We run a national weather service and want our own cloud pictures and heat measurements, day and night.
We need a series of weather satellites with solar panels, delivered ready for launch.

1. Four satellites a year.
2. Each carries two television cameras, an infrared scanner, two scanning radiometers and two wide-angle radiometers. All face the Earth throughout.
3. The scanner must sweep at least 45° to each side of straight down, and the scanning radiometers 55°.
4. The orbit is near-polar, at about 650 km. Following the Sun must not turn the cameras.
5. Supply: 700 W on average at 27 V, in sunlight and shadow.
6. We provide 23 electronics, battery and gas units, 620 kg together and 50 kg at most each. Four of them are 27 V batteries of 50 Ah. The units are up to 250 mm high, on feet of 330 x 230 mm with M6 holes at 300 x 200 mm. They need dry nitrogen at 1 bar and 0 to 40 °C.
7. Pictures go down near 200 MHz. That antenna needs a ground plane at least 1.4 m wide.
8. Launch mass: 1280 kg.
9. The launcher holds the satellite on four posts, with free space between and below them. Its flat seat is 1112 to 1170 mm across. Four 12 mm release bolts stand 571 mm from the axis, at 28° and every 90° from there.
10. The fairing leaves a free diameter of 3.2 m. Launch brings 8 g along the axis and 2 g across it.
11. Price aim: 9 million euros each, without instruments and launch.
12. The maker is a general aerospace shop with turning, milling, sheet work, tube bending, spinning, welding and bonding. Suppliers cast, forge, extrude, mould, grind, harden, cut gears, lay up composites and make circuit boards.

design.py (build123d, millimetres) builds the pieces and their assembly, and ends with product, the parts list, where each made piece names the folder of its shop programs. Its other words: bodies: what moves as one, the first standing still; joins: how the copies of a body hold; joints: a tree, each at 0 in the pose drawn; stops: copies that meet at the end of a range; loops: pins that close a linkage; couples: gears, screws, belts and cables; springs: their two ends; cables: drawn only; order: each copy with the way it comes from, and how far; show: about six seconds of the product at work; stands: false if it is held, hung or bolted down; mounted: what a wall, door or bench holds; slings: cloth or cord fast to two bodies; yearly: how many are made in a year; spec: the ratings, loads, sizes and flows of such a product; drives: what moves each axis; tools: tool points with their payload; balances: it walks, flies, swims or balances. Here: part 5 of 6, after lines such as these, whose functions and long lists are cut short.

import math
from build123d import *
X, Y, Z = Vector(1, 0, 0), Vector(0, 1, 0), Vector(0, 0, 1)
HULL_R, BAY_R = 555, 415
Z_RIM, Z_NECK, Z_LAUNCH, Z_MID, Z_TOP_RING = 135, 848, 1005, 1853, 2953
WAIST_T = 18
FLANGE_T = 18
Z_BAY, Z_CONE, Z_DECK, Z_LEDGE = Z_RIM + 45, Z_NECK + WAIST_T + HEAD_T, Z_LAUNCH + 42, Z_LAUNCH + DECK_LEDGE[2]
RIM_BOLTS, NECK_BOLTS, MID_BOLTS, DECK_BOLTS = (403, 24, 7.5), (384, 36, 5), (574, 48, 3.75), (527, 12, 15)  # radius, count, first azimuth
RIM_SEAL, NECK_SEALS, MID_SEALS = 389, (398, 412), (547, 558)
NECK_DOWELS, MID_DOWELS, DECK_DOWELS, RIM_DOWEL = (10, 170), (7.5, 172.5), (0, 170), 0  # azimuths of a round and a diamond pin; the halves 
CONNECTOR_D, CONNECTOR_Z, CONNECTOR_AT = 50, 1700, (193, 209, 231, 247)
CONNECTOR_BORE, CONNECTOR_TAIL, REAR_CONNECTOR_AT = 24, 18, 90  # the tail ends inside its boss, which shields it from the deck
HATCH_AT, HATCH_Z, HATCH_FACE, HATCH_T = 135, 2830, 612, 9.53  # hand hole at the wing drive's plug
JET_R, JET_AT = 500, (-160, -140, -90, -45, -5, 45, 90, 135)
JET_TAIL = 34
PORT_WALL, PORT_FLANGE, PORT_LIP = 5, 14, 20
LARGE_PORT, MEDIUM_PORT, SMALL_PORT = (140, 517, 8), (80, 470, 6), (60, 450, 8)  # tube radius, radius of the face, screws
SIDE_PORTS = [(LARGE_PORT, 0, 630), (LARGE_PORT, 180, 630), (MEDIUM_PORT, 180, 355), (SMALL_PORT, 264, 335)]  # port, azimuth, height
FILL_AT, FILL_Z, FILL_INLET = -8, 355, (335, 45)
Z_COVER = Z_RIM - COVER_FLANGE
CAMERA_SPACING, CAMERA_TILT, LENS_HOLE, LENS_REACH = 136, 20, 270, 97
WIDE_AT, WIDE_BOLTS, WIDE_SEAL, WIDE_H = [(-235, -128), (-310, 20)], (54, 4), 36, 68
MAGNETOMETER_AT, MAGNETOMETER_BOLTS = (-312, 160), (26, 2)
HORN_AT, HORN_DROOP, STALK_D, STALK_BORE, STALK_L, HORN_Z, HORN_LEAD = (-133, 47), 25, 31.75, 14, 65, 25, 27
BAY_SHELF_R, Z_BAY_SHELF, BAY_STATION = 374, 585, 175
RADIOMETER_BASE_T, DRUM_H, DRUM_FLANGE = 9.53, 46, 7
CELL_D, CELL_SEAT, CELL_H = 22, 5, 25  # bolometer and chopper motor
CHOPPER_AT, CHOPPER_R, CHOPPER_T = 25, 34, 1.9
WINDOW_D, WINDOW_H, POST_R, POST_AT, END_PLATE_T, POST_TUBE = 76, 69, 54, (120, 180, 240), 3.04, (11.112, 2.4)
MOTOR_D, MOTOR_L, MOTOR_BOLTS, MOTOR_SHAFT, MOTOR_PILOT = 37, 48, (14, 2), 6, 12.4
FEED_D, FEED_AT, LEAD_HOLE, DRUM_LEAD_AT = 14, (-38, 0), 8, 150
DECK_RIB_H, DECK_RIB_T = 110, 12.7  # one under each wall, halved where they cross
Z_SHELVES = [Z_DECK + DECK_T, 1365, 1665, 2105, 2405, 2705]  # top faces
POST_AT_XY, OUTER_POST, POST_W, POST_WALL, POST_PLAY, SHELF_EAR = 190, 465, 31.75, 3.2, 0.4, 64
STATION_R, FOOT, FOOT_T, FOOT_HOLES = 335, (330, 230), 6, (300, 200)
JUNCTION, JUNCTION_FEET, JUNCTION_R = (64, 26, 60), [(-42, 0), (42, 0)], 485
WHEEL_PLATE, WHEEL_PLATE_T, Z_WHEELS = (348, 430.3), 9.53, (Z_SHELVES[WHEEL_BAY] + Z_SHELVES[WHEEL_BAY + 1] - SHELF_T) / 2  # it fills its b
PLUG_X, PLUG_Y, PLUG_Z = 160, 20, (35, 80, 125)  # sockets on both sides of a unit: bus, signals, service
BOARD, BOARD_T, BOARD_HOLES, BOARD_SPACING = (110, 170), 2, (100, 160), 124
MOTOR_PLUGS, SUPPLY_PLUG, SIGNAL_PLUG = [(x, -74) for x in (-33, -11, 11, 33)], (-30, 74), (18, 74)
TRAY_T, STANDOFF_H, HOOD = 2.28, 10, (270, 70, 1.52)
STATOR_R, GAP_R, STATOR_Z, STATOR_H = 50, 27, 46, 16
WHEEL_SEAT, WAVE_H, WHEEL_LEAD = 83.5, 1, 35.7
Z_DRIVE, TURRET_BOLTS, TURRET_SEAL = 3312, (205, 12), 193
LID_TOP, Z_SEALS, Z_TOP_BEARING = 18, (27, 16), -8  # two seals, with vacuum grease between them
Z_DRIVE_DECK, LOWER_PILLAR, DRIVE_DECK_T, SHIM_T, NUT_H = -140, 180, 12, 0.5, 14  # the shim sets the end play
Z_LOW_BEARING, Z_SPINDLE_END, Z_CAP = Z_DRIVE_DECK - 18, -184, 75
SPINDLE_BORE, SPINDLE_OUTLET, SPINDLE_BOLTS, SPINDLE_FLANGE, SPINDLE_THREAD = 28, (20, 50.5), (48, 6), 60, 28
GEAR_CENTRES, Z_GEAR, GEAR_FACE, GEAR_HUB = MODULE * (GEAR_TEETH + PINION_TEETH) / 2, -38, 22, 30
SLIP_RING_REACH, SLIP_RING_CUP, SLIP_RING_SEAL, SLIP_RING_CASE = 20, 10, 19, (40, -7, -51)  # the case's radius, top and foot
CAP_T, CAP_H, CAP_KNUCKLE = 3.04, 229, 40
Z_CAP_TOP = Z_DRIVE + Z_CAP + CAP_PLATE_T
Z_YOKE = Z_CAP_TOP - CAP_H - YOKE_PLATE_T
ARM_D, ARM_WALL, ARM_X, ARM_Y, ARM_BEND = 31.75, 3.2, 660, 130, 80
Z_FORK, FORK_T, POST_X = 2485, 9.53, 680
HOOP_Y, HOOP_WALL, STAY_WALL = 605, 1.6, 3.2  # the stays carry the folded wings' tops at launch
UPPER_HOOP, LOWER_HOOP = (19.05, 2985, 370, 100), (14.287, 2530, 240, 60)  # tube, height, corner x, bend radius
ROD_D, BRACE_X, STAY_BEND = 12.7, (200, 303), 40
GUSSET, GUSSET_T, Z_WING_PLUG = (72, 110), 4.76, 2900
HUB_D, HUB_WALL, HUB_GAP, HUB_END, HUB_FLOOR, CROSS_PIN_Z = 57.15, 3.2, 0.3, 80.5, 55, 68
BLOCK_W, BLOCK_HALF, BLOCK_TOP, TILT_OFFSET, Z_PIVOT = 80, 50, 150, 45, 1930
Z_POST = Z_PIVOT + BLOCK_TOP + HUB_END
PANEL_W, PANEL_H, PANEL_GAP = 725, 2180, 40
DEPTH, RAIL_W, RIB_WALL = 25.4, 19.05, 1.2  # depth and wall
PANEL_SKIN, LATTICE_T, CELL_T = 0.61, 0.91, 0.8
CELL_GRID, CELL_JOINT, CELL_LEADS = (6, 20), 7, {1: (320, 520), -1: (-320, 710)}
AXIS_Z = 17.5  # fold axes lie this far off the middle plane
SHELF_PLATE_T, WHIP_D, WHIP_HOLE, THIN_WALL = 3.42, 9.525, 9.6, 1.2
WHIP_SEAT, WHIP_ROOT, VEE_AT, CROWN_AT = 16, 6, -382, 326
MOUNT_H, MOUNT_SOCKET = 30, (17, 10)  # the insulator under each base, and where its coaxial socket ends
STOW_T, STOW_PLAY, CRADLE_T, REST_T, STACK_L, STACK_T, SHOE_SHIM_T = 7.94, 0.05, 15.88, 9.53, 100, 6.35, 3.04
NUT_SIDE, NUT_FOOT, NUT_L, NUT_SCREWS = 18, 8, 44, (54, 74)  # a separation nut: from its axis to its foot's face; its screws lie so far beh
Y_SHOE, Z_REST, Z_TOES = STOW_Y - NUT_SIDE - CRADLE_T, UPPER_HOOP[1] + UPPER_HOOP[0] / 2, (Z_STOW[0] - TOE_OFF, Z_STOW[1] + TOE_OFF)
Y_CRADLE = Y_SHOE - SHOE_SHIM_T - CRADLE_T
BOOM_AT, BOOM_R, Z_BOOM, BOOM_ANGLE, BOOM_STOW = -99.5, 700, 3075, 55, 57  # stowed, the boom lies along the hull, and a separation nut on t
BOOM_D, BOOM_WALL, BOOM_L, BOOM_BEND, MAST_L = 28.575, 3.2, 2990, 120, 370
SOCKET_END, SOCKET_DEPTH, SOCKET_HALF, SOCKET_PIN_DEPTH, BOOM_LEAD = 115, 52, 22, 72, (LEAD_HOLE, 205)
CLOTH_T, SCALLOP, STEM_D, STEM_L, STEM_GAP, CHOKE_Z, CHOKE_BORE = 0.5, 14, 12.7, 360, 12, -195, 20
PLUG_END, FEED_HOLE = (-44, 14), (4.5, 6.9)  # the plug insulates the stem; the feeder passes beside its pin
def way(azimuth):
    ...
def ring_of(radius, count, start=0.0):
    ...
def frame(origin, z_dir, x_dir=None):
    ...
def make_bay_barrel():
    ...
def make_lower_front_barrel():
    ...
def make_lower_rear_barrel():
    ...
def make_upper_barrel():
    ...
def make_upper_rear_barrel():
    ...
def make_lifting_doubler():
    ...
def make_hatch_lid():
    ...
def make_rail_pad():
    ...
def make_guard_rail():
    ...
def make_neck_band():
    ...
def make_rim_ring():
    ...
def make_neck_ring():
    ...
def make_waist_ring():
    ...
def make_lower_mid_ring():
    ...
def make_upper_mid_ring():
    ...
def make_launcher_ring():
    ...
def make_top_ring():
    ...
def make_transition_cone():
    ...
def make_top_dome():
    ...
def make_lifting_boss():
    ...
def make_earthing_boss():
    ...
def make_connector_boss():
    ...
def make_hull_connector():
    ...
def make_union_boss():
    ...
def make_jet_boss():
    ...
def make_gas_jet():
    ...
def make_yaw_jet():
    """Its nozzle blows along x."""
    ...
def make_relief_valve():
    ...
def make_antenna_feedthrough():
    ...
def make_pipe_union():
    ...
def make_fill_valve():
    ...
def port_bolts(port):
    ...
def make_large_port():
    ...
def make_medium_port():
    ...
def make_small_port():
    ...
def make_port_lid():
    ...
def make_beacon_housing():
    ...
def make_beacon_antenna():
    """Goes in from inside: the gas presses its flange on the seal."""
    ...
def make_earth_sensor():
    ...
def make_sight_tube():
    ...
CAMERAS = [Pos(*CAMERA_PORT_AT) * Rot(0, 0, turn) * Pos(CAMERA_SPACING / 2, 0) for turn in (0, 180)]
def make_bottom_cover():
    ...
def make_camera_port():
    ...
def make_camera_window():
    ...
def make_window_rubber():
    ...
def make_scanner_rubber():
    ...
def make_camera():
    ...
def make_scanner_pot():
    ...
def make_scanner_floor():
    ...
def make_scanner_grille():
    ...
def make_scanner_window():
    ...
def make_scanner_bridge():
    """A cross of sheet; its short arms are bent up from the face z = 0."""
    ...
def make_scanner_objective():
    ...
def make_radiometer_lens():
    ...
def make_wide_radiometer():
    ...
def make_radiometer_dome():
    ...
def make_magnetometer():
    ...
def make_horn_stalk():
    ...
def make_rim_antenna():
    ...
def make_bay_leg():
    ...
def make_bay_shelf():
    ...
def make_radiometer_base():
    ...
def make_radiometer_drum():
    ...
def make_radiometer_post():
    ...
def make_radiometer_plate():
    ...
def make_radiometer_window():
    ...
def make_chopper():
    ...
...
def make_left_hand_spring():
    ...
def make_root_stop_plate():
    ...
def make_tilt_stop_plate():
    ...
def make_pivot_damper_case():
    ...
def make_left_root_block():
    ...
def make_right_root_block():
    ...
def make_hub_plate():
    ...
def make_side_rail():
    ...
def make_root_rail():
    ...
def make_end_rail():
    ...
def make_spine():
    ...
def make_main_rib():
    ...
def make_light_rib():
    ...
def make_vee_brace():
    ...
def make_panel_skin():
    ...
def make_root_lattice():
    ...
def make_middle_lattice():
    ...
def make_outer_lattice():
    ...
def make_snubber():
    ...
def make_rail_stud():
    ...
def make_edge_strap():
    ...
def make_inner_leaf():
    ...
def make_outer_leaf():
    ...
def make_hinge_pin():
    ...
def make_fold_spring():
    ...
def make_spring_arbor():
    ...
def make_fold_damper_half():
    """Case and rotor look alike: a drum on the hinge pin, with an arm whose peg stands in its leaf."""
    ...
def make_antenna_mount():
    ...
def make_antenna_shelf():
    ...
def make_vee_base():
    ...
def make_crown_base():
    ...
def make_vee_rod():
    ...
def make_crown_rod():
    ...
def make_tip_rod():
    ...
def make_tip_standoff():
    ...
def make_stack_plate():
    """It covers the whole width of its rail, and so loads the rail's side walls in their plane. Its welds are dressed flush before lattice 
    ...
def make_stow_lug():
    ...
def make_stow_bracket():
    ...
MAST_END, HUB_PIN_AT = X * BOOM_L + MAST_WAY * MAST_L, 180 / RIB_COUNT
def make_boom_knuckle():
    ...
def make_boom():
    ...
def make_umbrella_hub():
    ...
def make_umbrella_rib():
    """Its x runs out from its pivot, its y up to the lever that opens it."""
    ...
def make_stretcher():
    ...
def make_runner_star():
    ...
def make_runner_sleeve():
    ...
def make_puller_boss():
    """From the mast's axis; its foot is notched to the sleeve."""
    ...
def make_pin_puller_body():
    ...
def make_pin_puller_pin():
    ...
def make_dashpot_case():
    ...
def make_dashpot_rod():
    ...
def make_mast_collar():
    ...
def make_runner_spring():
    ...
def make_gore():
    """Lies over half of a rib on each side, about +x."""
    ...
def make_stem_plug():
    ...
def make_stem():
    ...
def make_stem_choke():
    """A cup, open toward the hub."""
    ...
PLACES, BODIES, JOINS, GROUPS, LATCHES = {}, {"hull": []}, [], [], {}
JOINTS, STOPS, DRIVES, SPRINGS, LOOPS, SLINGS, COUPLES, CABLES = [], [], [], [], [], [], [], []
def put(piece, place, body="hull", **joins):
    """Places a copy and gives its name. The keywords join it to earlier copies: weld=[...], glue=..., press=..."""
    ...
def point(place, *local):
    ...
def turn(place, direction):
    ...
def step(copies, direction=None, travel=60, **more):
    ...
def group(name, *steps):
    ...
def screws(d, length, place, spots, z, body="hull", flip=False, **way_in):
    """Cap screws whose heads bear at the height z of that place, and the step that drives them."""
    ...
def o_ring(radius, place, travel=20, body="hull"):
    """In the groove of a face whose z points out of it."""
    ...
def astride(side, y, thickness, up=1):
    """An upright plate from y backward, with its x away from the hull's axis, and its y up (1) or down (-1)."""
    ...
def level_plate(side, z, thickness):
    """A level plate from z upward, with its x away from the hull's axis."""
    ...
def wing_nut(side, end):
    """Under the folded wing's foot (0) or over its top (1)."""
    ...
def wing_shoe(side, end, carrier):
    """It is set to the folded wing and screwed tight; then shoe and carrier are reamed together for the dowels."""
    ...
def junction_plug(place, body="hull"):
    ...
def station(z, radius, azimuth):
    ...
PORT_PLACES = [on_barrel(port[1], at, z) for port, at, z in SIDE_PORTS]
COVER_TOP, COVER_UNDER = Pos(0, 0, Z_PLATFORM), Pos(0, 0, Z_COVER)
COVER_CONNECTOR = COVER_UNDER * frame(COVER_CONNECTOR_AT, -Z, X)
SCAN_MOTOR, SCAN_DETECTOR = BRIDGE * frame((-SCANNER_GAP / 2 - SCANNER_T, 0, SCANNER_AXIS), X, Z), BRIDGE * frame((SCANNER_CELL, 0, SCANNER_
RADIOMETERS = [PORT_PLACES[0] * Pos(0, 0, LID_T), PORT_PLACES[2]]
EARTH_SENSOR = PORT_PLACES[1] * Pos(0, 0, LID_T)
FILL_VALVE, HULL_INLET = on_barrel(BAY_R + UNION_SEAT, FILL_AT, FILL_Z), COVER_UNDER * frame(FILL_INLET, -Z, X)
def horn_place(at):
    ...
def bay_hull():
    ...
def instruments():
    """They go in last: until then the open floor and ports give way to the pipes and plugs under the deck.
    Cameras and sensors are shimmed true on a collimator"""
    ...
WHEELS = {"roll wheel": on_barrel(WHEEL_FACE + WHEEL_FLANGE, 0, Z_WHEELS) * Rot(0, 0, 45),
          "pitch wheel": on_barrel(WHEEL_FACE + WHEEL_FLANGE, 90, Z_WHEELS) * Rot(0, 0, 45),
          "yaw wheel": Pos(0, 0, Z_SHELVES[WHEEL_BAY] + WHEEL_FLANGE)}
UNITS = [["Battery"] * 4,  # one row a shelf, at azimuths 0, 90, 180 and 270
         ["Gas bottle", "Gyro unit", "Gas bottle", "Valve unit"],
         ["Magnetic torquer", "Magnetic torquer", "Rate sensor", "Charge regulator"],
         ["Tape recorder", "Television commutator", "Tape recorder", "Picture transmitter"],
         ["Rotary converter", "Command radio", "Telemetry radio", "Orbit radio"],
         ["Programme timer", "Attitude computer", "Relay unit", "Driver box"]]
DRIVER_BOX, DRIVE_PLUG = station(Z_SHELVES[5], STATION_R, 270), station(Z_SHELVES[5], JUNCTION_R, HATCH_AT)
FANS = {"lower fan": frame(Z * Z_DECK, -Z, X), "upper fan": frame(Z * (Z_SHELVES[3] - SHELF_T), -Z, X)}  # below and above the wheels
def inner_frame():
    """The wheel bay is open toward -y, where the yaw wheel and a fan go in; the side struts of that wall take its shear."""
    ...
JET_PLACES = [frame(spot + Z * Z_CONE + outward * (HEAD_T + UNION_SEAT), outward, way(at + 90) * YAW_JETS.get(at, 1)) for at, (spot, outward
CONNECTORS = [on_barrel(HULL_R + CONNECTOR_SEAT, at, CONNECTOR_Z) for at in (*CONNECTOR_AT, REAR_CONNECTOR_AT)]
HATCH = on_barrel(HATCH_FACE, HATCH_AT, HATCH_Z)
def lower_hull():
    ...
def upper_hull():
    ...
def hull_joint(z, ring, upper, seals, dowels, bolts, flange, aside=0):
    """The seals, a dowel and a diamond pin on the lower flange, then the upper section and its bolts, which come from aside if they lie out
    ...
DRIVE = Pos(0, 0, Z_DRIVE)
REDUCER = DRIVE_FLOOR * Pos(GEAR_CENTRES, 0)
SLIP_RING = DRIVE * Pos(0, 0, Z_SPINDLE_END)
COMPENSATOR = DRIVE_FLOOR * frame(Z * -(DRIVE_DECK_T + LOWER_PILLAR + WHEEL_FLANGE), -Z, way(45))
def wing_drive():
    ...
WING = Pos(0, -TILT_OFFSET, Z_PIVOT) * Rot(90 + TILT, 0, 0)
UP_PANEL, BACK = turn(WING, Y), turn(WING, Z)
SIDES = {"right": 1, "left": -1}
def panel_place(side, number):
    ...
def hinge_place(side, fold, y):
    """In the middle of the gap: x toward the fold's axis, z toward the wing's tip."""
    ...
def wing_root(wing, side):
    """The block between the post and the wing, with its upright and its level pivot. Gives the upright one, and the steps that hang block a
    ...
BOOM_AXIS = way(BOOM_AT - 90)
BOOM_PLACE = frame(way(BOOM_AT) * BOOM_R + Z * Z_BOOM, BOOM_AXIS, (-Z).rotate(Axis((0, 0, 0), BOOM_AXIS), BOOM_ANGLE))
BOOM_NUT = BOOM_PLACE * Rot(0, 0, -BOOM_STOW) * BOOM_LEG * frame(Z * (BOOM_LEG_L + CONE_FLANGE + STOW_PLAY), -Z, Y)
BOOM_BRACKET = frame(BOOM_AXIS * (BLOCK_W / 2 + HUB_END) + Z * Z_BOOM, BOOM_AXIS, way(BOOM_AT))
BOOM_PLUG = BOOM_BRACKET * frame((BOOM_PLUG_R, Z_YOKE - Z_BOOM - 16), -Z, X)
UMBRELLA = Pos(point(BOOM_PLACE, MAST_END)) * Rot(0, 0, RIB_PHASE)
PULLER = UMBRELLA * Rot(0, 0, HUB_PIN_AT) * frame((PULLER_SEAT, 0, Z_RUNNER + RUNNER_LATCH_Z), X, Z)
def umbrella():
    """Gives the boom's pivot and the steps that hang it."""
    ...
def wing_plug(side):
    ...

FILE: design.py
def yoke(roots, boom):
    ring = put("Yoke ring", Pos(0, 0, Z_YOKE), "yoke")
    arms = {(side, k): put("Yoke arm", Pos(0, k * ARM_Y) * Rot(0, 0, 90 - 90 * side), "yoke", weld=ring) for side in (1, -1) for k in (1, -1)}
    cap = put("Cap", frame(Z * Z_CAP_TOP, -Z, X), "yoke", weld=ring)
    steps = [step(ring), step(cap, Z), step(put("Cap plate", DRIVE * Pos(0, 0, Z_CAP), "yoke", weld=cap), -Z, 260), step(arms.values(), -Z)]
    for side, root in zip(SIDES.values(), roots):
        mirror, pair = Rot(0, 0, 90 - 90 * side), [arms[side, 1], arms[side, -1]]
        plate = put("Fork plate", mirror * Pos(POST_X, 0, Z_FORK), "yoke", weld=pair)
        post = put("Wing post", mirror * Pos(POST_X, 0, Z_POST), "yoke", weld=[plate, root.hub])
        gussets = [put("Fork gusset", mirror * frame((POST_X - k * GUSSET_T / 2, k * HUB_D / 2, Z_FORK), X * k, Y * k), "yoke", weld=[plate, post]) for k in (1, -1)]
        steps += [step(put("Arm link", mirror * frame((ARM_X, ARM_D / 2 - ARM_Y, UPPER_HOOP[1]), Y), "yoke", weld=pair), X * side), step(plate, -Z), step(post, -Z),
                  step(gussets, X * side), step(root.hub, -Z), step(root.plate, -Z)]
    hoops = {}
    for k in (-1, 1):
        half, pair = Rot(0, 0, 90 + 90 * k), [arms[1, k], arms[-1, k]]
        upper, lower = (put(piece, half * Pos(0, 0, hoop[1]), "yoke", weld=pair) for piece, hoop in (("Upper hoop", UPPER_HOOP), ("Lower hoop", LOWER_HOOP)))
        hoops[k] = upper
        from_below = {"path": [[0, 0, -14], [0, k * 80, 0]]}
        steps.append(step(upper, Y * k))
        for side in (1, -1):
            foot, run = (Vector(side * p.X, p.Y, p.Z) for p in (BRACE_FOOT, BRACE_RUN))
            steps.append(step(put("Hoop brace", half * frame(foot, run, Y.cross(run) * side), "yoke", weld=[upper, lower]), **from_below))
            if k > 0 or side > 0:
                at = math.degrees(math.atan2(-HOOP_Y, side * BRACE_X[1]))
                steps.append(step(put("Hoop stay", half * Rot(0, 0, at), "yoke", weld=[upper, ring]), turn(half, way(at)), 120))
        steps.append(step(lower, **from_below))
    bracket = put("Boom bracket", BOOM_BRACKET, "yoke", weld=[ring, hoops[-1], boom.hub])
    steps += [step(bracket, way(BOOM_AT), 200), step(boom.hub, -BOOM_AXIS), step(boom.plate, -BOOM_AXIS)]
    for side in SIDES.values():
        rest = put("Wing rest", level_plate(side, Z_REST, REST_T), "yoke", weld=[hoops[1], arms[side, 1]])
        steps += [step(rest, Y, 100), step(put("Rest finger", astride(side, Y_CRADLE, CRADLE_T), "yoke", weld=rest), Z)]
    for side in SIDES.values():
        steps.append(step(put("Wing plug", wing_plug(side), "yoke", glue=arms[side, -1]), X * side))
    steps += junction_plug(BOOM_PLUG, "yoke")
    top = Pos(0, 0, Z_CAP_TOP + CAP_T)
    past_hatch = {"at": [0, 0, 0], "axis": [0, 0, 1], "angle": HATCH_AT - 180}  # it is lowered with the hatch between two arms
    return [step(group("yoke", *steps), Z, 1400, turn=past_hatch), step(put("Dowel 6x14", DRIVE * Pos(SPINDLE_BOLTS[0], 0, Z_CAP - 7), "yoke", press="Drive spindle-1"), Z, 30),
            step(put("Sun sensor", top, "yoke"), Z), screws(8, 35, top, ring_of(*SPINDLE_BOLTS, 30), 6, "yoke")]


def satellite():
    roots, hang_wings = zip(*(wing_root(wing, side) for wing, side in SIDES.items()))
    boom, hang_boom = umbrella()
    return [step(bay_hull()), *hull_joint(Z_NECK, "Neck ring-1", lower_hull(), NECK_SEALS, NECK_DOWELS, NECK_BOLTS, WAIST_T),
            *hull_joint(Z_LEDGE, "Launcher ring-1", inner_frame(), (), DECK_DOWELS, DECK_BOLTS, Z_SHELVES[0] - Z_LEDGE),
            *hull_joint(Z_MID, "Lower mid ring-1", upper_hull(), MID_SEALS, MID_DOWELS, MID_BOLTS, FLANGE_T, 700),
            o_ring(TURRET_SEAL, DRIVE), step(wing_drive(), Z, 500), screws(6, 30, DRIVE, ring_of(*TURRET_BOLTS), LID_TOP),
            o_ring(MEDIUM_PORT[0] + 1, HATCH), step(put("Hatch lid", HATCH), way(HATCH_AT)), screws(6, 20, HATCH, port_bolts(MEDIUM_PORT), HATCH_T),
            *instruments(), *yoke(roots, boom), *hang_wings[0], *hang_wings[1], *hang_boom,
            *(each for end, carrier in enumerate(("Wing cradle", "Rest finger")) for n, side in enumerate(SIDES.values(), 1) for each in wing_shoe(side, end, f"{carrier}-{n}"))]


STEPS = satellite()


# Electrics and gas lines. Each lead holds both its poles. They are laced to frame, yoke and panels

POWER, SIGNAL, COAX, PIPE, WING_LEAD = "black rubber", "white plastic", "#7a5a3a plastic", "stainless steel", "#86a850 plastic"
LANES = {duct: 0 for duct in (45, 135, 225, 315)}


def cable(d, finish, *corners):
    """Through the corners, with round bends. A corner is a point on the hull, or (body, point)."""
    bodies, spots = zip(*(("hull", corner) if isinstance(corner, Vector) else corner for corner in corners))
    runs = [b - a for a, b in zip(spots, spots[1:])]
    through = [(bodies[0], spots[0], runs[0])]
    for k, (before, after) in enumerate(zip(runs, runs[1:]), 1):
        room = min(before.length * (0.9 if k == 1 else 0.48), after.length * (0.9 if k == len(runs) - 1 else 0.48))
        back = min(room, max(d, 3.6 * d * math.tan(math.radians(before.get_angle(after) / 2))))
        through += [(bodies[k], spots[k] - before.normalized() * back, before), (bodies[k], spots[k] + after.normalized() * back, after)]
    through.append((bodies[-1], spots[-1], runs[-1]))
    CABLES.append({"d": d, "finish": finish, "through": [[body, [round(v, 2) for v in spot], [round(v, 4) for v in run.normalized()]] for body, spot, run in through]})


def on(body, place, *spots):
    return [(body, point(place, *spot)) for spot in spots]


def lead(place, *spots):
    return [point(place, *spot) for spot in spots]


def polar(radius, azimuth, z):
    return way(azimuth) * radius + Z * z


def socket(place, side, level, out=80):
    return lead(place, (side * PLUG_X, PLUG_Y, PLUG_Z[level]), (side * (PLUG_X + out), PLUG_Y, PLUG_Z[level]))


def service(piece, duct):
    """The service socket of a unit, on the side toward that duct."""
    for z, row in zip(Z_SHELVES, UNITS):
        for side in (1, -1):
            if row[(duct + 45 * side) // 90 % 4] == piece:
                return socket(station(z, STATION_R, duct + 45 * side), side, 2, 45)


def riser(d, finish, start, duct, end):
    """From one lead to another, in a lane of its own in the duct. Both leads run from their terminal outward."""
    row, column = divmod(LANES[duct], 4)
    LANES[duct] += 1
    lane = way(duct) * (346 + 12 * row) + way(duct + 90) * (12 * column - 18)
    heights = [start[-1].Z, end[-1].Z]
    if heights[1] > Z_NECK:
        return cable(d, finish, *start, *(lane + Z * z for z in heights), *end[::-1])
    cable(d, finish, *start, lane + Z * heights[0], lane + Z * (Z_DECK - 30), lane * 0.86 + Z * (Z_NECK + 60), lane * 0.86 + Z * heights[1], *end[::-1])


def bus():
    """The supply and the signals run through every unit but the magnetic torquers in turn, from the bay up to the driver boards."""
    order = [(shelf, (start + 90 * k) % 360) for shelf, start, count in ((0, 180, 4), (1, 180, 4), (2, 180, 2), (3, 0, 4), (4, 0, 4), (5, 0, 3)) for k in range(count)]
    places = [station(Z_SHELVES[shelf], STATION_R, at) for shelf, at in order]
    camera, radiometers = (station(Z_BAY_SHELF, BAY_STATION, at) for at in (90, 270))
    for level, (d, finish) in enumerate(((12, POWER), (8, SIGNAL))):
        for (shelf, at), (above, _), first, second in zip(order, order[1:], places, places[1:]):
            start, end = socket(first, -1, level), socket(second, 1, level)
            lane = [polar(432 + 20 * level, at + 45, p[0].Z) for p in (start, end)] * (shelf != above)
            cable(d, finish, *start, *lane, *end[::-1])
        start, end = socket(places[0], 1, level), socket(camera, -1, level, 90)
        cable(d, finish, *start, polar(432, 135 + 3 * level, start[0].Z), polar(432, 135 + 3 * level, Z_DECK - 40), polar(320, 142 + 4 * level, Z_NECK + 50), *end[::-1])
        cable(d, finish, *socket(camera, 1, level), *socket(radiometers, -1, level)[::-1])
        for n, spot in enumerate(BOARD_SPOTS):
            x, y = (SUPPLY_PLUG, SIGNAL_PLUG)[level]
            z = 48 + 10 * level
            end = lead(DRIVER_BOX, (spot.X + x, y, STANDOFF_H + BOARD_T), (spot.X + x, y, z), (spot.X + x, 138 + 12 * n, z), (200, 138 + 12 * n, z))
            cable(d - 4, finish, *socket(places[-1], -1, level), *end[::-1])


def driver_plug(board, plug, lift=0):
    """From a motor plug, out of the hood and over the top of the frame's posts."""
    x, y = BOARD_SPOTS[board].X + MOTOR_PLUGS[plug][0], MOTOR_PLUGS[plug][1]
    z = 40 + 4 * plug + 14 * board - lift
    return lead(DRIVER_BOX, (x, y, STANDOFF_H + BOARD_T), (x, y, z), (x, -190 - 8 * plug, z))


def wheel_lead(place, side, out):
    """Through the hole in a shell to its stator: side 1 is the motor, -1 the resolver."""
    shell = place if side > 0 else place * frame((0, 0, 0), -Z, Y)
    return lead(shell, (0, WHEEL_LEAD, STATOR_Z + STATOR_H), (0, WHEEL_LEAD, out))


def from_middle(spot, shelf, duct):
    """From the middle of a bay, past a post, to the duct."""
    z = (Z_SHELVES[shelf] + Z_SHELVES[shelf + 1]) / 2
    x, y = (math.copysign(1, v) for v in tuple(way(duct))[:2])
    return [Vector(spot.X, spot.Y, z), Vector(155 * x, 110 * y, z), Vector(155 * x, 240 * y, z)]


def through_window(side, y, *rest):
    """A lead from an instrument, up through a window in the bay's shelf."""
    return [*rest, Vector(side * 262, y, Z_BAY_SHELF - 70), Vector(side * 262, y, Z_BAY_SHELF + 170)]


def motor_cables():
    computer, middle = service("Attitude computer", 135), Z_WHEELS
    for plug, name in enumerate(("roll wheel", "pitch wheel")):
        riser(6, POWER, driver_plug(0, plug), 45, wheel_lead(WHEELS[name], 1, 125))
        riser(4, SIGNAL, computer, 135, [*wheel_lead(WHEELS[name], -1, 112), Vector(-110, 150 - 30 * plug, middle), Vector(-240, 150, middle)])
    top, foot = (wheel_lead(WHEELS["yaw wheel"], side, 112)[0] for side in (1, -1))
    riser(6, POWER, driver_plug(1, 0), 315, [top, *from_middle(top, 2, 315)])
    riser(4, SIGNAL, computer, 135, [foot, *from_middle(foot, 1, 135)])
    lower, upper = (place.position for place in FANS.values())
    riser(5, POWER, driver_plug(0, 3), 225, [lower, *from_middle(lower, 1, 225)])
    start = driver_plug(0, 3, 8)
    cable(5, POWER, *start, Z * start[-1].Z, upper)
    riser(5, POWER, driver_plug(0, 3, 16), 225, through_window(-1, -70, *scan_motor_lead(-6)))
    for plug, place, side, duct in ((2, RADIOMETERS[0], 1, 315), (3, RADIOMETERS[1], -1, 225)):
        riser(6, POWER, driver_plug(1, plug), duct, feed_lead(place, side, -55))
    for at, end in ((0, -1), (90, 1)):
        riser(5, POWER, service("Attitude computer", 45), 45, lead(station(Z_SHELVES[2], STATION_R + FOOT_HOLES[1] / 2, at), (end * 230, -46, 42), (end * 262, -46, 42)))


def drive_cables():
    """All leads of the wing drive end in one plug, which hangs free while the drive is lowered, and is mated through the hatch."""
    turret, below, deck = 175, Z_DRIVE + Z_DRIVE_DECK - 100, Z_DRIVE + Z_DRIVE_DECK
    ring = lambda at: lead(SLIP_RING, way(at) * SLIP_RING_CASE[0] - Z * 26, way(at) * turret - Z * 26)
    resolver = wheel_lead(COMPENSATOR, -1, 98)
    leads = [(4, COAX, -26, ring(170), "Telemetry radio", 135), (4, COAX, -21, ring(162), "Command radio", 135), (5, COAX, -15, ring(154), "Picture transmitter", 315),
             (12, POWER, -6, ring(115), "Charge regulator", 225), (5, SIGNAL, 3, ring(104), "Relay unit", None),
             (4, SIGNAL, 8, [*resolver, polar(turret, 75, resolver[1].Z)], "Attitude computer", None),
             (4, SIGNAL, 13, [polar(53, 180, deck + 16), polar(GEAR_CENTRES, 180, deck + 16), polar(GEAR_CENTRES, 180, below), polar(turret, 185, below)], "Attitude computer", None),
             (6, POWER, 19, wheel_lead(COMPENSATOR, 1, 92), (1, 1), None),
             (6, POWER, 26, [point(REDUCER, 0, 0, -56), polar(GEAR_CENTRES, 0, below), polar(turret, 0, below)], (0, 2), None)]
    for d, finish, x, start, target, duct in leads:
        over, inward = JUNCTION[2] + 75, 215 - JUNCTION_R
        cable(d, finish, *start, Vector(start[-1].X, start[-1].Y, Z_SHELVES[5] + over), *lead(DRIVE_PLUG, (x, inward, over), (x, 0, over), (x, 0, JUNCTION[2])))
        near, far = (lead(DRIVE_PLUG, (x, -JUNCTION[1] / 2, 28), (x, y, 28)) for y in (-60, inward))
        if duct:
            riser(d, finish, near if duct == HATCH_AT else [*far, polar(215, duct, far[0].Z)], duct, service(target, duct))
        else:
            cable(d, finish, *(near + service(target, HATCH_AT)[::-1] if isinstance(target, str) else far + driver_plug(*target)[::-1]))

def scan_motor_lead(y):
    """From the back of the infrared scanner's motor, up out of the pot."""
    return lead(SCAN_MOTOR, (1 - MOTOR_D / 2, y, 8 - MOTOR_L), (-150, y, 8 - MOTOR_L))


def detector_lead(x):
    return lead(SCAN_DETECTOR, (x, 0, 0), (x, 0, -30), (x, 170, -30))


def feed_lead(place, side, y):
    """From a radiometer's feedthrough into the bay."""
    start = lead(place, (*FEED_AT, -12), (*FEED_AT, -170))
    return [*start, Vector(side * 300, y, Z_BAY_SHELF + 170)] if start[0].Z > Z_BAY_SHELF else through_window(side, y, *start)


def instrument_cables():
    camera, radiometers = (station(Z_BAY_SHELF, BAY_STATION, at) for at in (90, 270))
    for side, place in zip((1, -1), CAMERAS):
        plug = lead(COVER_TOP * place * Pos(0, 0, -8) * Rot(CAMERA_TILT, 0, 0), Z * 320, Z * 390)
        cable(8, SIGNAL, *through_window(side, 60, *plug)[:-1], Vector(side * 262, 60, Z_BAY_SHELF + PLUG_Z[2]), *socket(camera, side, 2)[::-1])
    feet = [[Vector(at) + Z * z for z in (Z_COVER + stub, Z_RIM + 120)] for at, stub in (*((at, 30) for at in WIDE_AT), (MAGNETOMETER_AT, 24))]
    feet.append(detector_lead(0))
    for k, start in enumerate(feet):
        side, y, level = (1, -30, 2) if k == 3 else (-1, 20 * k - 30, k)
        cable(4, SIGNAL, *through_window(side, y, *start)[:-1], Vector(side * 262, y, Z_BAY_SHELF + PLUG_Z[level]), *socket(radiometers, -side, level)[::-1])
    cable(3, SIGNAL, *through_window(-1, -45, *scan_motor_lead(6))[:-1], Vector(-262, -45, Z_BAY_SHELF + PLUG_Z[2] - 8), *socket(radiometers, 1, 2, 70)[::-1])
    cable(4, POWER, *through_window(1, -70, *detector_lead(CHOPPER_AT))[:-1], Vector(262, -70, Z_BAY_SHELF + PLUG_Z[2] - 8), *socket(radiometers, -1, 2, 70)[::-1])
    cable(6, SIGNAL, *lead(EARTH_SENSOR, Z * -30, Z * -230), *socket(radiometers, 1, 1, 110)[::-1])
    for place, side in zip(RADIOMETERS, (1, -1)):
        cable(4, SIGNAL, *feed_lead(place, side, -20), *socket(radiometers, -side, 2, 110)[::-1])
        feed, post, head = Vector(*FEED_AT, 12), way(DRUM_LEAD_AT) * POST_R, RADIOMETER_BASE_T + DRUM_H + WINDOW_H + 30
        cable(2, SIGNAL, *lead(place, feed, feed + Z * 9, (-CELL_D / 2, 0, 21)))
        cable(2, POWER, *lead(place, feed, feed + Z * 10, (-15, -24, 22), (CHOPPER_AT, -24, 22), (CHOPPER_AT, -CELL_D / 2, 22)))
        cable(3, POWER, *lead(place, feed, feed + Z * 12, post + Z * 34, post + Z * head, way(DRUM_LEAD_AT) * MOTOR_D / 2 + Z * head))
    wall = lambda at, z: [polar(392, at, z), polar(392, at, Z_NECK - 60)]
    riser(4, COAX, service("Orbit radio", 225), 225, [point(PORT_PLACES[3], Z * -20), *wall(SIDE_PORTS[3][1], SIDE_PORTS[3][2])])
    for at, radio, duct in zip(HORN_AT, ("Telemetry radio", "Command radio"), (225, 45)):
        riser(4, COAX, service(radio, duct), duct, [point(horn_place(at), Z * (STALK_L - 20)), polar(420, at, Z_RIM + HORN_LEAD), *wall(at, Z_RIM + HORN_LEAD)])
    for place, piece, duct in zip(CONNECTORS, ("Relay unit", "Telemetry radio", "Charge regulator", "Picture transmitter", "Relay unit"), (225, 225, 225, 225, 135)):
        tail, inside = lead(place, Z * -CONNECTOR_TAIL, Z * -36)
        z = CONNECTOR_Z + 145 + tail.Y / 40
        behind_post = [Vector(40 - OUTER_POST, 20 - POST_AT_XY, z)] * (place is CONNECTORS[0])
        riser(6, SIGNAL, service(piece, duct), duct, [tail, inside, Vector(inside.X, inside.Y, z), *behind_post, polar(480, duct, z)])
    riser(3, SIGNAL, service("Relay unit", 225), 225, [*lead(COVER_CONNECTOR, Z * -CONNECTOR_TAIL, Z * -130), *wall(245, Z_RIM + 160)])


def hold_down_cables():
    """The leads of the separation nuts on the hull run outside it, each to the nearest connector."""
    nose = lead(COVER_CONNECTOR, Z * 46, Z * 10)
    cable(3, COAX, *lead(BOOM_NUT, (0, 15, -30), (0, 110, -30)), *nose)
    for side in SIDES.values():
        tail, y = point(wing_nut(side, 0), 7, 0, -NUT_L), Y_CRADLE + CRADLE_T + 4
        cable(3, COAX, tail, Vector(side * 690, tail.Y, tail.Z), Vector(side * 650, y, 930), Vector(side * 385, y, CONNECTOR_Z),
              *(polar(600, 90 - side * at, CONNECTOR_Z) for at in (28, 14)), *lead(CONNECTORS[-1], (0, side * -6, 50), (0, side * -6, 10)))
    cable(3, COAX, *lead(PORT_PLACES[0], (-LARGE_PORT[0] - PORT_LIP, 0, 10), (-LARGE_PORT[0] - 60, 0, 30)), polar(580, 0, 930), polar(575, 0, Z_LAUNCH + 18))  # bonds the port's lid to the hull


def gas_lines():
    for duct in (225, 315):
        cable(6, PIPE, *service("Gas bottle", duct), *service("Valve unit", duct)[::-1])
    riser(6, PIPE, service("Gas bottle", 45), 45, through_window(1, 20, *lead(FILL_VALVE, Z * -20, Z * -80)))
    first, second = service("Gas bottle", 45), service("Gas bottle", 135)
    cable(6, PIPE, *first, *(Vector(x, 250, z) for x, z in ((260, first[0].Z), (260, Z_SHELVES[2] - 45), (-260, Z_SHELVES[2] - 45), (-260, first[0].Z))), *second[::-1])  # fills the second bottle
    cable(6, PIPE, *lead(FILL_VALVE, (85, 0, 44), (135, 0, 44)), polar(BAY_R + 38, FILL_AT, Z_RIM), polar(BAY_R + 16, FILL_AT + 6, Z_COVER - 50), *lead(HULL_INLET, Z * 62, Z * 22))  # fills the hulls, from the valve's regulator
    inlets = [lead(seat, (-3, 0, -JET_TAIL), (-3, 0, -63)) for seat in JET_PLACES]
    riser(6, PIPE, service("Valve unit", 225), 225, inlets[0])
    for first, second in zip(inlets, inlets[1:]):
        cable(6, PIPE, *first, *second[::-1])
    for k, (at, seat) in enumerate(zip(JET_AT, JET_PLACES)):  # each solenoid has its own lead, round under the deck's ribs
        duct = 225 if abs(at) > 90 else 315
        swing = (duct - at + 180) % 360 - 180
        count = math.ceil(abs(swing) / 30)
        under_ribs = [polar(410, at + swing * n / max(1, count), Z_DECK - DECK_RIB_H - 8 - 4 * k) for n in range(count + 1)]
        riser(3, POWER, service("Valve unit", duct), duct, [*lead(seat, (3.5, 0, -JET_TAIL), (3.5, 0, -78)), *under_ribs])


def across_fold(wing, side, fold, heights):
    """The stretch that lies on the fold's axis, and twists there: from the outer panel to the inner."""
    corners = []
    for number, y in zip((fold + 1, fold), heights):
        axis, off = point(hinge_place(side, fold, y), X * AXIS_Z), X * side * (1 if number > fold else -1)
        level = axis - BACK * (axis - WING.position).dot(BACK)
        run = [level + off * 44 + BACK * AXIS_Z, level + off * 9 + BACK * (AXIS_Z + 1), axis + UP_PANEL * math.copysign(32, sum(heights) / 2 - y)]
        corners += [(f"{wing} panel {number}", spot) for spot in (run if number > fold else run[::-1])]
    return corners


def round_pivot(place, bodies, radius, angles, heights):
    """A slack turn round a pivot's hub; its first half goes with the first body."""
    count = round(abs(angles[1] - angles[0]) / 40)
    between = lambda ends, k: ends[0] + (ends[1] - ends[0]) * k / count
    return [(bodies[2 * k > count], point(place, way(between(angles, k)) * radius + Z * between(heights, k))) for k in range(count + 1)]


def into_spindle(side, across, entry=0):
    """From under the yoke's ring, up inside the cap and down the spindle to the slip ring."""
    (y, drop), rise = across, way(entry + across[0]) * 236
    outlet, x = SPINDLE_OUTLET[1] - drop, 7.8 + 0.7 * drop
    return on("yoke", DRIVE * Rot(0, 0, 90 - 90 * side), rise + Z * (Z_YOKE - Z_DRIVE - 16), rise + Z * outlet, (110, y, outlet), (x, y, outlet), (x, y, Z_SPINDLE_END + SLIP_RING_REACH))


def from_plug(side, off):
    """A lead of the slip ring: from the wing's plug up beside the front arm, and in along its top."""
    z, y = Z_YOKE - ARM_D / 2, -ARM_Y + 27 + off
    return on("yoke", Location(), *((side * x, y, h) for x, y, h in ((ARM_X + 32, y - 34, Z_WING_PLUG + 30), (ARM_X + 32, y - 34, Z_REST + 20), (ARM_X + 14, y, z - 60), (ARM_X - 60, y, z), (400, y, z))))


def wing_cables(wing, side):
    """Twin leads gather the cell fields' 7 A each: 1.5, 2.5 and 4 mm2 a core."""
    first, root, face = f"{wing} panel 1", f"{wing} root", -DEPTH / 2 - PANEL_SKIN
    cell = lambda number, end: on(f"{wing} panel {number}", panel_place(side, number), (*CELL_LEADS[end], face), (*CELL_LEADS[end], AXIS_Z))
    for fold, d in ((1, 7), (2, 6), (3, 5)):
        heights = CELL_LEADS[-side][1], CELL_LEADS[side][1]
        hop = across_fold(wing, side, fold, heights)
        cable(d, WING_LEAD, *cell(fold + 1, -side), *hop[1:-1], *cell(fold, side)[::-1])
    second, top = panel_place(side, 2), PANEL_H / 2 + SHELF_PLATE_T + MOUNT_SOCKET[1]
    foot = lambda at: on(f"{wing} panel 2", second, (side * at, top, MOUNT_SOCKET[0]), (side * at * 0.9, top - 36, AXIS_Z))
    cable(3, WING_LEAD, *foot(CROWN_AT), *foot(VEE_AT)[::-1])
    on_root_panel = lambda *spots: on(first, panel_place(side, 1), *((side * x, y, z) for x, y, z in spots))
    power = [*cell(1, -side), *on_root_panel((-330, -190, AXIS_Z), (-385, -280, AXIS_Z + 6), (-440, -215, 0), (-415, -110, -40))]
    feeder = [*foot(VEE_AT), *across_fold(wing, side, 1, (900, 770)),
              *on_root_panel((-335, 770, AXIS_Z), (-340, 260, AXIS_Z), (-410, 200, AXIS_Z + 14), (-400, 70, AXIS_Z + 20))]
    release = on(first, LATCHES[f"{wing} tilt latch"], (11, 0, 14), (20, 0, 14), (20, side * 14, 40))
    level = frame((side * (POST_X + BLOCK_W / 2), -TILT_OFFSET, Z_PIVOT), X * side, Z)
    swivel = frame((side * POST_X, 0, Z_PIVOT + BLOCK_TOP), Z, X * side)
    for d, start, off, begin, across in ((7, power, 0, -50, (0, -4)), (3, feeder, 7, 100, (-6, 0)), (3, release, 11, 190, (-3, 3))):
        turns = [*round_pivot(level, (first, root), 44 + off, (side * begin, side * 310), (66, 42)), *on(root, swivel, (82 + off, side * 16, -40), (74 + off, 0, 24)),
                 *round_pivot(swivel, (root, "yoke"), 44 + off, (side * -50, side * -330), (44, 72))]
        post = on("yoke", Location(), *((side * (POST_X + x + off), -14, z) for x, z in ((38, Z_POST + 50), (33, Z_FORK - 70), (48, Z_FORK - 10), (48, Z_FORK + 40))))
        plug = on("yoke", Location(), *((side * (ARM_X + 56 + 1.6 * off), -ARM_Y, Z_WING_PLUG - down) for down in (130, 24)))
        cable(d, COAX, *start, *turns, *post, *plug)
        cable(d, COAX, *from_plug(side, off), *into_spindle(side, across))
    tail = point(wing_nut(side, 1), 7, 0, -NUT_L)
    over_rest = [(545, tail.Y, tail.Z), (545, 440, Z_REST + 20), (688, 180, Z_REST + 20), (688, -60, Z_REST), (ARM_X + 64, -60, Z_WING_PLUG), (ARM_X + 64, 24 - ARM_Y, Z_WING_PLUG)]
    cable(3, COAX, ("yoke", tail), *on("yoke", Location(), *((side * x, y, z) for x, y, z in over_rest)))
    cable(3, COAX, *from_plug(side, 15), *into_spindle(side, (6, 0)))


def mast_cables():
    """The feeder's core goes through the plug to the stem, and its screen is earthed in the mast."""
    hub = BOOM_PLACE * Pos(0, 0, BLOCK_W / 2)
    feeder = [*on("boom", UMBRELLA * Rot(0, 0, HUB_PIN_AT), (0, FEED_HOLE[1], -STEM_GAP), (0, FEED_HOLE[1], 60), Z * (MAST_L - 35)),
              *on("boom", BOOM_PLACE, X * (BOOM_L - 35), (BOOM_LEAD[1], 0, -6), (BOOM_LEAD[1], 0, 50), (90, 0, 62)), *round_pivot(hub, ("boom", "yoke"), 44, (60, 460), (42, 66))]
    runner = [*on("runner", PULLER, Z * 46, Z * 66, (50, 0, 66)),
              *on("boom", BOOM_PLACE, (BOOM_L - 40, 70, 50), (BOOM_L - 200, 0, 17), (BOOM_LEAD[1] + 90, 0, 17), (BOOM_LEAD[1], 0, 66), (96, 0, 70)),
              *round_pivot(hub, ("boom", "yoke"), 51, (60, 460), (42, 66))]
    release = on("yoke", LATCHES["boom latch"], (11, 0, 14), (40, 0, 14))
    for d, start, off, across in ((4, feeder, 0, (0, 2)), (3, runner, 6, (-3.5, 3)), (3, release, 12, (3.5, 3))):
        cable(d, COAX, *start, *on("yoke", BOOM_PLUG, (200, 50, 12 + off), (70, 20, 80 + off), (off, 0, 80 + off), (off, 0, JUNCTION[2])))
        cable(d, COAX, *on("yoke", BOOM_PLUG, (-JUNCTION[0] / 2, 0, 16 + off), (-80, 0, 16 + off)), *into_spindle(-1, across, 52))
    cable(3, SIGNAL, ("yoke", Z * (Z_CAP_TOP + CAP_T)), *on("yoke", DRIVE, Z * (Z_SPINDLE_END + SLIP_RING_REACH)))


bus()
motor_cables()
drive_cables()
instrument_cables()
hold_down_cables()
gas_lines()
for wing, side in SIDES.items():
    wing_cables(wing, side)
mast_cables()


def copies(piece, shape):
    return [place * shape for place in PLACES[piece]]


if __name__ == "__main__":
    assembly = Compound(children=[
        *copies("Bay barrel", make_bay_barrel()),  # Bay barrel
        *copies("Lower front barrel", make_lower_front_barrel()),  # Lower front barrel
        *copies("Lower rear barrel", make_lower_rear_barrel()),  # Lower rear barrel
        *copies("Upper barrel", make_upper_barrel()),  # Upper barrel
        *copies("Upper rear barrel", make_upper_rear_barrel()),  # Upper rear barrel
        *copies("Lifting doubler", make_lifting_doubler()),  # Lifting doubler
        *copies("Hatch lid", make_hatch_lid()),  # Hatch lid
        *copies("Guard rail", make_guard_rail()),  # Guard rail
        *copies("Rail pad", make_rail_pad()),  # Rail pad
        *copies("Transition cone", make_transition_cone()),  # Transition cone
        *copies("Top dome", make_top_dome()),  # Top dome
        *copies("Camera port", make_camera_port()),  # Camera port
        *copies("Neck band", make_neck_band()),  # Neck band
        *copies("Cap", make_cap()),  # Cap
        *copies("Rim ring", make_rim_ring()),  # Rim ring
        *copies("Neck ring", make_neck_ring()),  # Neck ring
        *copies("Waist ring", make_waist_ring()),  # Waist ring
        *copies("Launcher ring", make_launcher_ring()),  # Launcher ring
        *copies("Lower mid ring", make_lower_mid_ring()),  # Lower mid ring
        *copies("Upper mid ring", make_upper_mid_ring()),  # Upper mid ring
        *copies("Top ring", make_top_ring()),  # Top ring
        *copies("Large port", make_large_port()),  # Large port
        *copies("Medium port", make_medium_port()),  # Medium port
        *copies("Small port", make_small_port()),  # Small port
        *copies("Lifting boss", make_lifting_boss()),  # Lifting boss
        *copies("Earthing boss", make_earthing_boss()),  # Earthing boss
        *copies("Connector boss", make_connector_boss()),  # Connector boss
        *copies("Union boss", make_union_boss()),  # Union boss
        *copies("Jet boss", make_jet_boss()),  # Jet boss
        *copies("Horn stalk", make_horn_stalk()),  # Horn stalk
        *copies("Scanner pot", make_scanner_pot()),  # Scanner pot
        *copies("Bottom cover", make_bottom_cover()),  # Bottom cover
        *copies("Port lid", make_port_lid()),  # Port lid
        *copies("Scanner floor", make_scanner_floor()),  # Scanner floor
        *copies("Scanner grille", make_scanner_grille()),  # Scanner grille
        *copies("Beacon housing", make_beacon_housing()),  # Beacon housing
        *copies("Radiometer base", make_radiometer_base()),  # Radiometer base
        *copies("Radiometer drum", make_radiometer_drum()),  # Radiometer drum
        *copies("Radiometer post", make_radiometer_post()),  # Radiometer post
        *copies("Scan mirror", make_scan_mirror()),  # Scan mirror
        *copies("Bay leg", make_bay_leg()),  # Bay leg
        *copies("Bay shelf", make_bay_shelf()),  # Bay shelf
        *copies("Rim antenna", make_rim_antenna()),  # Rim antenna
        *copies("Scanner bridge", make_scanner_bridge()),  # Scanner bridge
        *copies("Chopper", make_chopper()),  # Chopper
        *copies("Radiometer plate", make_radiometer_plate()),  # Radiometer plate
        *copies("Driver tray", make_driver_tray()),  # Driver tray
        *copies("Heat bar", make_heat_bar()),  # Heat bar
        *copies("Gap filler", make_gap_filler()),  # Gap filler
        *copies("Driver hood", make_driver_hood()),  # Driver hood
        *copies("Deck", make_deck()),  # Deck
        *copies("Deck rib", make_deck_rib()),  # Deck rib
        *copies("Cross rib", make_cross_rib()),  # Cross rib
        *copies("Shelf", make_shelf()),  # Shelf
        *copies("Lower flue", make_lower_flue()),  # Lower flue
        *copies("Upper flue", make_upper_flue()),  # Upper flue
        *copies("Frame post", make_frame_post()),  # Frame post
        *copies("Frame strut", make_frame_strut()),  # Frame strut
        *copies("Long frame strut", make_long_frame_strut()),  # Long frame strut
        *copies("Side strut", make_side_strut()),  # Side strut
        *copies("Long side strut", make_long_side_strut()),  # Long side strut
        *copies("Wheel plate", make_wheel_plate()),  # Wheel plate
        *copies("Wheel shell", make_wheel_shell()),  # Wheel shell
        *copies("Drive turret", make_drive_turret()),  # Drive turret
        *copies("Drive lid", make_drive_lid()),  # Drive lid
        *copies("Drive deck", make_drive_deck()),  # Drive deck
        *copies("Driver board", make_driver_board()),  # Driver board
        *copies("Flywheel", make_flywheel()),  # Flywheel
        *copies("Drive flywheel", make_drive_flywheel()),  # Drive flywheel
        *copies("Wheel shaft", make_wheel_shaft()),  # Wheel shaft
        *copies("Drive spindle", make_drive_spindle()),  # Drive spindle
        *copies("Drive gear", make_drive_gear()),  # Drive gear
        *copies("Drive pinion", make_drive_pinion()),  # Drive pinion
        *copies("Spindle sleeve", make_spindle_sleeve()),  # Spindle sleeve
        *copies("Kingpin", make_kingpin()),  # Kingpin
        *copies("Trunnion pin", make_trunnion_pin()),  # Trunnion pin
        *copies("Cap plate", make_cap_plate()),  # Cap plate
        *copies("Yoke ring", make_yoke_ring()),  # Yoke ring
        *copies("Yoke arm", make_yoke_arm()),  # Yoke arm
        *copies("Upper hoop", make_upper_hoop()),  # Upper hoop
        *copies("Lower hoop", make_lower_hoop()),  # Lower hoop
        *copies("Arm link", make_arm_link()),  # Arm link
        *copies("Hoop brace", make_hoop_brace()),  # Hoop brace
        *copies("Hoop stay", make_hoop_stay()),  # Hoop stay
        *copies("Fork plate", make_fork_plate()),  # Fork plate
        *copies("Fork gusset", make_fork_gusset()),  # Fork gusset
        *copies("Wing post", make_wing_post()),  # Wing post
        *copies("Boom bracket", make_boom_bracket()),  # Boom bracket
        *copies("Wing cradle", make_wing_cradle()),  # Wing cradle
        *copies("Wing shoe", make_wing_shoe()),  # Wing shoe
        *copies("Shoe shim", make_shoe_shim()),  # Shoe shim
        *copies("Thrust screw", make_thrust_screw()),  # Thrust screw
        *copies("Wide washer", make_wide_washer()),  # Wide washer
        *copies("Cradle stay", make_cradle_stay()),  # Cradle stay
        *copies("Wing rest", make_wing_rest()),  # Wing rest
        *copies("Rest finger", make_rest_finger()),  # Rest finger
        *copies("Boom seat", make_boom_seat()),  # Boom seat
        *copies("Boom leg", make_boom_leg()),  # Boom leg
        *copies("Pivot hub", make_pivot_hub()),  # Pivot hub
        *copies("Root stop plate", make_root_stop_plate()),  # Root stop plate
        *copies("Tilt stop plate", make_tilt_stop_plate()),  # Tilt stop plate
        *copies("Left root block", make_left_root_block()),  # Left root block
        *copies("Right root block", make_right_root_block()),  # Right root block
        *copies("Hub plate", make_hub_plate()),  # Hub plate
        *copies("Root rail", make_root_rail()),  # Root rail
        *copies("Pivot bush", make_pivot_bush()),  # Pivot bush
        *copies("Right hand spring", make_right_hand_spring()),  # Right hand spring
        *copies("Left hand spring", make_left_hand_spring()),  # Left hand spring
        *copies("Fold spring", make_fold_spring()),  # Fold spring
        *copies("Runner spring", make_runner_spring()),  # Runner spring
        *copies("Side rail", make_side_rail()),  # Side rail
        *copies("End rail", make_end_rail()),  # End rail
        *copies("Light rib", make_light_rib()),  # Light rib
        *copies("Vee brace", make_vee_brace()),  # Vee brace
        *copies("Snubber", make_snubber()),  # Snubber
        *copies("Rail stud", make_rail_stud()),  # Rail stud
        *copies("Edge strap", make_edge_strap()),  # Edge strap
        *copies("Spine", make_spine()),  # Spine
        *copies("Main rib", make_main_rib()),  # Main rib
        *copies("Panel skin", make_panel_skin()),  # Panel skin
        *copies("Root lattice", make_root_lattice()),  # Root lattice
        *copies("Middle lattice", make_middle_lattice()),  # Middle lattice
        *copies("Outer lattice", make_outer_lattice()),  # Outer lattice
        *copies("Inner leaf", make_inner_leaf()),  # Inner leaf
        *copies("Outer leaf", make_outer_leaf()),  # Outer leaf
        *copies("Antenna shelf", make_antenna_shelf()),  # Antenna shelf
        *copies("Stow lug", make_stow_lug()),  # Stow lug
        *copies("Stack plate", make_stack_plate()),  # Stack plate
        *copies("Stow bracket", make_stow_bracket()),  # Stow bracket
        *copies("Hinge pin", make_hinge_pin()),  # Hinge pin
        *copies("Vee base", make_vee_base()),  # Vee base
        *copies("Crown base", make_crown_base()),  # Crown base
        *copies("Spring arbor", make_spring_arbor()),  # Spring arbor
        *copies("Vee rod", make_vee_rod()),  # Vee rod
        *copies("Crown rod", make_crown_rod()),  # Crown rod
        *copies("Tip rod", make_tip_rod()),  # Tip rod
        *copies("Tip standoff", make_tip_standoff()),  # Tip standoff
        *copies("Boom", make_boom()),  # Boom
        *copies("Boom knuckle", make_boom_knuckle()),  # Boom knuckle
        *copies("Runner star", make_runner_star()),  # Runner star
        *copies("Runner sleeve", make_runner_sleeve()),  # Runner sleeve
        *copies("Puller boss", make_puller_boss()),  # Puller boss
        *copies("Pin puller body", make_pin_puller_body()),  # Pin puller body
        *copies("Pin puller pin", make_pin_puller_pin()),  # Pin puller pin
        *copies("Mast collar", make_mast_collar()),  # Mast collar
        *copies("Stretcher", make_stretcher()),  # Stretcher
        *copies("Umbrella hub", make_umbrella_hub()),  # Umbrella hub
        *copies("Umbrella rib", make_umbrella_rib()),  # Umbrella rib
        *copies("Stem plug", make_stem_plug()),  # Stem plug
        *copies("Stem", make_stem()),  # Stem
        *copies("Stem choke", make_stem_choke()),  # Stem choke
        *copies("Gore", make_gore()),  # Gore
        *copies("Battery", make_battery()),  # Battery
        *copies("Gas bottle", make_gas_bottle()),  # Gas bottle
        *copies("Gyro unit", make_gyro_unit()),  # Gyro unit
        *copies("Magnetic torquer", make_magnetic_torquer()),  # Magnetic torquer
        *copies("Tape recorder", make_tape_recorder()),  # Tape recorder
        *copies("Rotary converter", make_rotary_converter()),  # Rotary converter
        *copies("Valve unit", make_electronics_unit()),  # Valve unit
        *copies("Rate sensor", make_electronics_unit()),  # Rate sensor
        *copies("Charge regulator", make_electronics_unit()),  # Charge regulator
        *copies("Television commutator", make_electronics_unit()),  # Television commutator
        *copies("Relay unit", make_electronics_unit()),  # Relay unit
        *copies("Attitude computer", make_electronics_unit()),  # Attitude computer
        *copies("Programme timer", make_electronics_unit()),  # Programme timer
        *copies("Camera electronics", make_electronics_unit()),  # Camera electronics
        *copies("Radiometer electronics", make_electronics_unit()),  # Radiometer electronics
        *copies("Picture transmitter", make_radio()),  # Picture transmitter
        *copies("Command radio", make_radio()),  # Command radio
        *copies("Telemetry radio", make_radio()),  # Telemetry radio
        *copies("Orbit radio", make_radio()),  # Orbit radio
        *copies("Fan housing", make_fan_housing()),  # Fan housing
        *copies("Fan impeller", make_fan_impeller()),  # Fan impeller
        *copies("Camera", make_camera()),  # Camera
        *copies("Window rubber", make_window_rubber()),  # Window rubber
        *copies("Scanner rubber", make_scanner_rubber()),  # Scanner rubber
        *copies("Camera window", make_camera_window()),  # Camera window
        *copies("Scanner window", make_scanner_window()),  # Scanner window
        *copies("Radiometer window", make_radiometer_window()),  # Radiometer window
        *copies("Wide radiometer", make_wide_radiometer()),  # Wide radiometer
        *copies("Radiometer dome", make_radiometer_dome()),  # Radiometer dome
        *copies("Earth sensor", make_earth_sensor()),  # Earth sensor
        *copies("Sight tube", make_sight_tube()),  # Sight tube
        *copies("Magnetometer", make_magnetometer()),  # Magnetometer
        *copies("Sun sensor", make_sun_sensor()),  # Sun sensor
        *copies("Beacon antenna", make_beacon_antenna()),  # Beacon antenna
        *copies("Bolometer", make_bolometer()),  # Bolometer
        *copies("Scanner objective", make_scanner_objective()),  # Scanner objective
        *copies("Radiometer lens", make_radiometer_lens()),  # Radiometer lens
        *copies("Antenna feedthrough", make_antenna_feedthrough()),  # Antenna feedthrough
        *copies("Antenna mount", make_antenna_mount()),  # Antenna mount
        *copies("Junction plug", make_junction_plug()),  # Junction plug
        *copies("Feedthrough", make_feedthrough()),  # Feedthrough
        *copies("Hull connector", make_hull_connector()),  # Hull connector
        *copies("Gas jet", make_gas_jet()),  # Gas jet

        *copies("Yaw jet", make_yaw_jet()),  # Yaw jet
        *copies("Relief valve", make_relief_valve()),  # Relief valve
        *copies("Pipe union", make_pipe_union()),  # Pipe union
        *copies("Fill valve", make_fill_valve()),  # Fill valve
        *copies("Wing plug", make_wing_plug()),  # Wing plug
        *copies("Separation nut", make_separation_nut()),  # Separation nut
        *copies("Hold-down cone", make_hold_down_cone()),  # Hold-down cone
        *copies("Pivot damper case", make_pivot_damper_case()),  # Pivot damper case
        *copies("Pivot damper rotor", make_ring(33.96, 42, 7.8)),  # Pivot damper rotor
        *copies("Fold damper case", make_fold_damper_half()),  # Fold damper case
        *copies("Fold damper rotor", make_fold_damper_half()),  # Fold damper rotor
        *copies("Dashpot case", make_dashpot_case()),  # Dashpot case
        *copies("Dashpot rod", make_dashpot_rod()),  # Dashpot rod
        *copies("Scan motor", make_scan_motor()),  # Scan motor
        *copies("Scan motor shaft", make_scan_motor_shaft()),  # Scan motor shaft
        *copies("Radiometer motor", make_scan_motor()),  # Radiometer motor
        *copies("Radiometer motor shaft", make_scan_motor_shaft()),  # Radiometer motor shaft
        *copies("Chopper motor", make_chopper_motor()),  # Chopper motor
        *copies("Chopper motor shaft", make_chopper_motor_shaft()),  # Chopper motor shaft
        *copies("Wheel motor stator", make_stator()),  # Wheel motor stator
        *copies("Wheel motor rotor", make_rotor()),  # Wheel motor rotor
        *copies("Resolver stator", make_stator()),  # Resolver stator
        *copies("Resolver rotor", make_rotor()),  # Resolver rotor
        *copies("Wheel bearing inner", make_ring(20, 28.6, 14)),  # Wheel bearing inner
        *copies("Wheel bearing outer", make_ring(29.1, 47, 14)),  # Wheel bearing outer
        *copies("Wave spring", make_ring(39, 46.5, WAVE_H, 0.1)),  # Wave spring
        *copies("Upper bearing inner", make_ring(60, 72, 18, 1)),  # Upper bearing inner
        *copies("Upper bearing outer", make_ring(72.5, 95, 18, 1)),  # Upper bearing outer
        *copies("Lower bearing inner", make_ring(50, 60, 16, 1)),  # Lower bearing inner
        *copies("Lower bearing outer", make_ring(60.5, 80, 16, 1)),  # Lower bearing outer
        *copies("Spindle seal", make_ring(67.8, 85.2, 10, 0.5)),  # Spindle seal
        *copies("Key", make_key()),  # Key
        *copies("Lock nut", make_lock_nut()),  # Lock nut
        *copies("Bearing shim", make_ring(70, 79.8, SHIM_T, 0.1)),  # Bearing shim
        *copies("Lower pillar", make_lower_pillar()),  # Lower pillar
        *copies("Strip pillar", make_strip_pillar()),  # Strip pillar
        *copies("Torque strip", make_torque_strip()),  # Torque strip
        *copies("Reducer case", make_reducer_case()),  # Reducer case
        *copies("Reducer input", make_reducer_input()),  # Reducer input
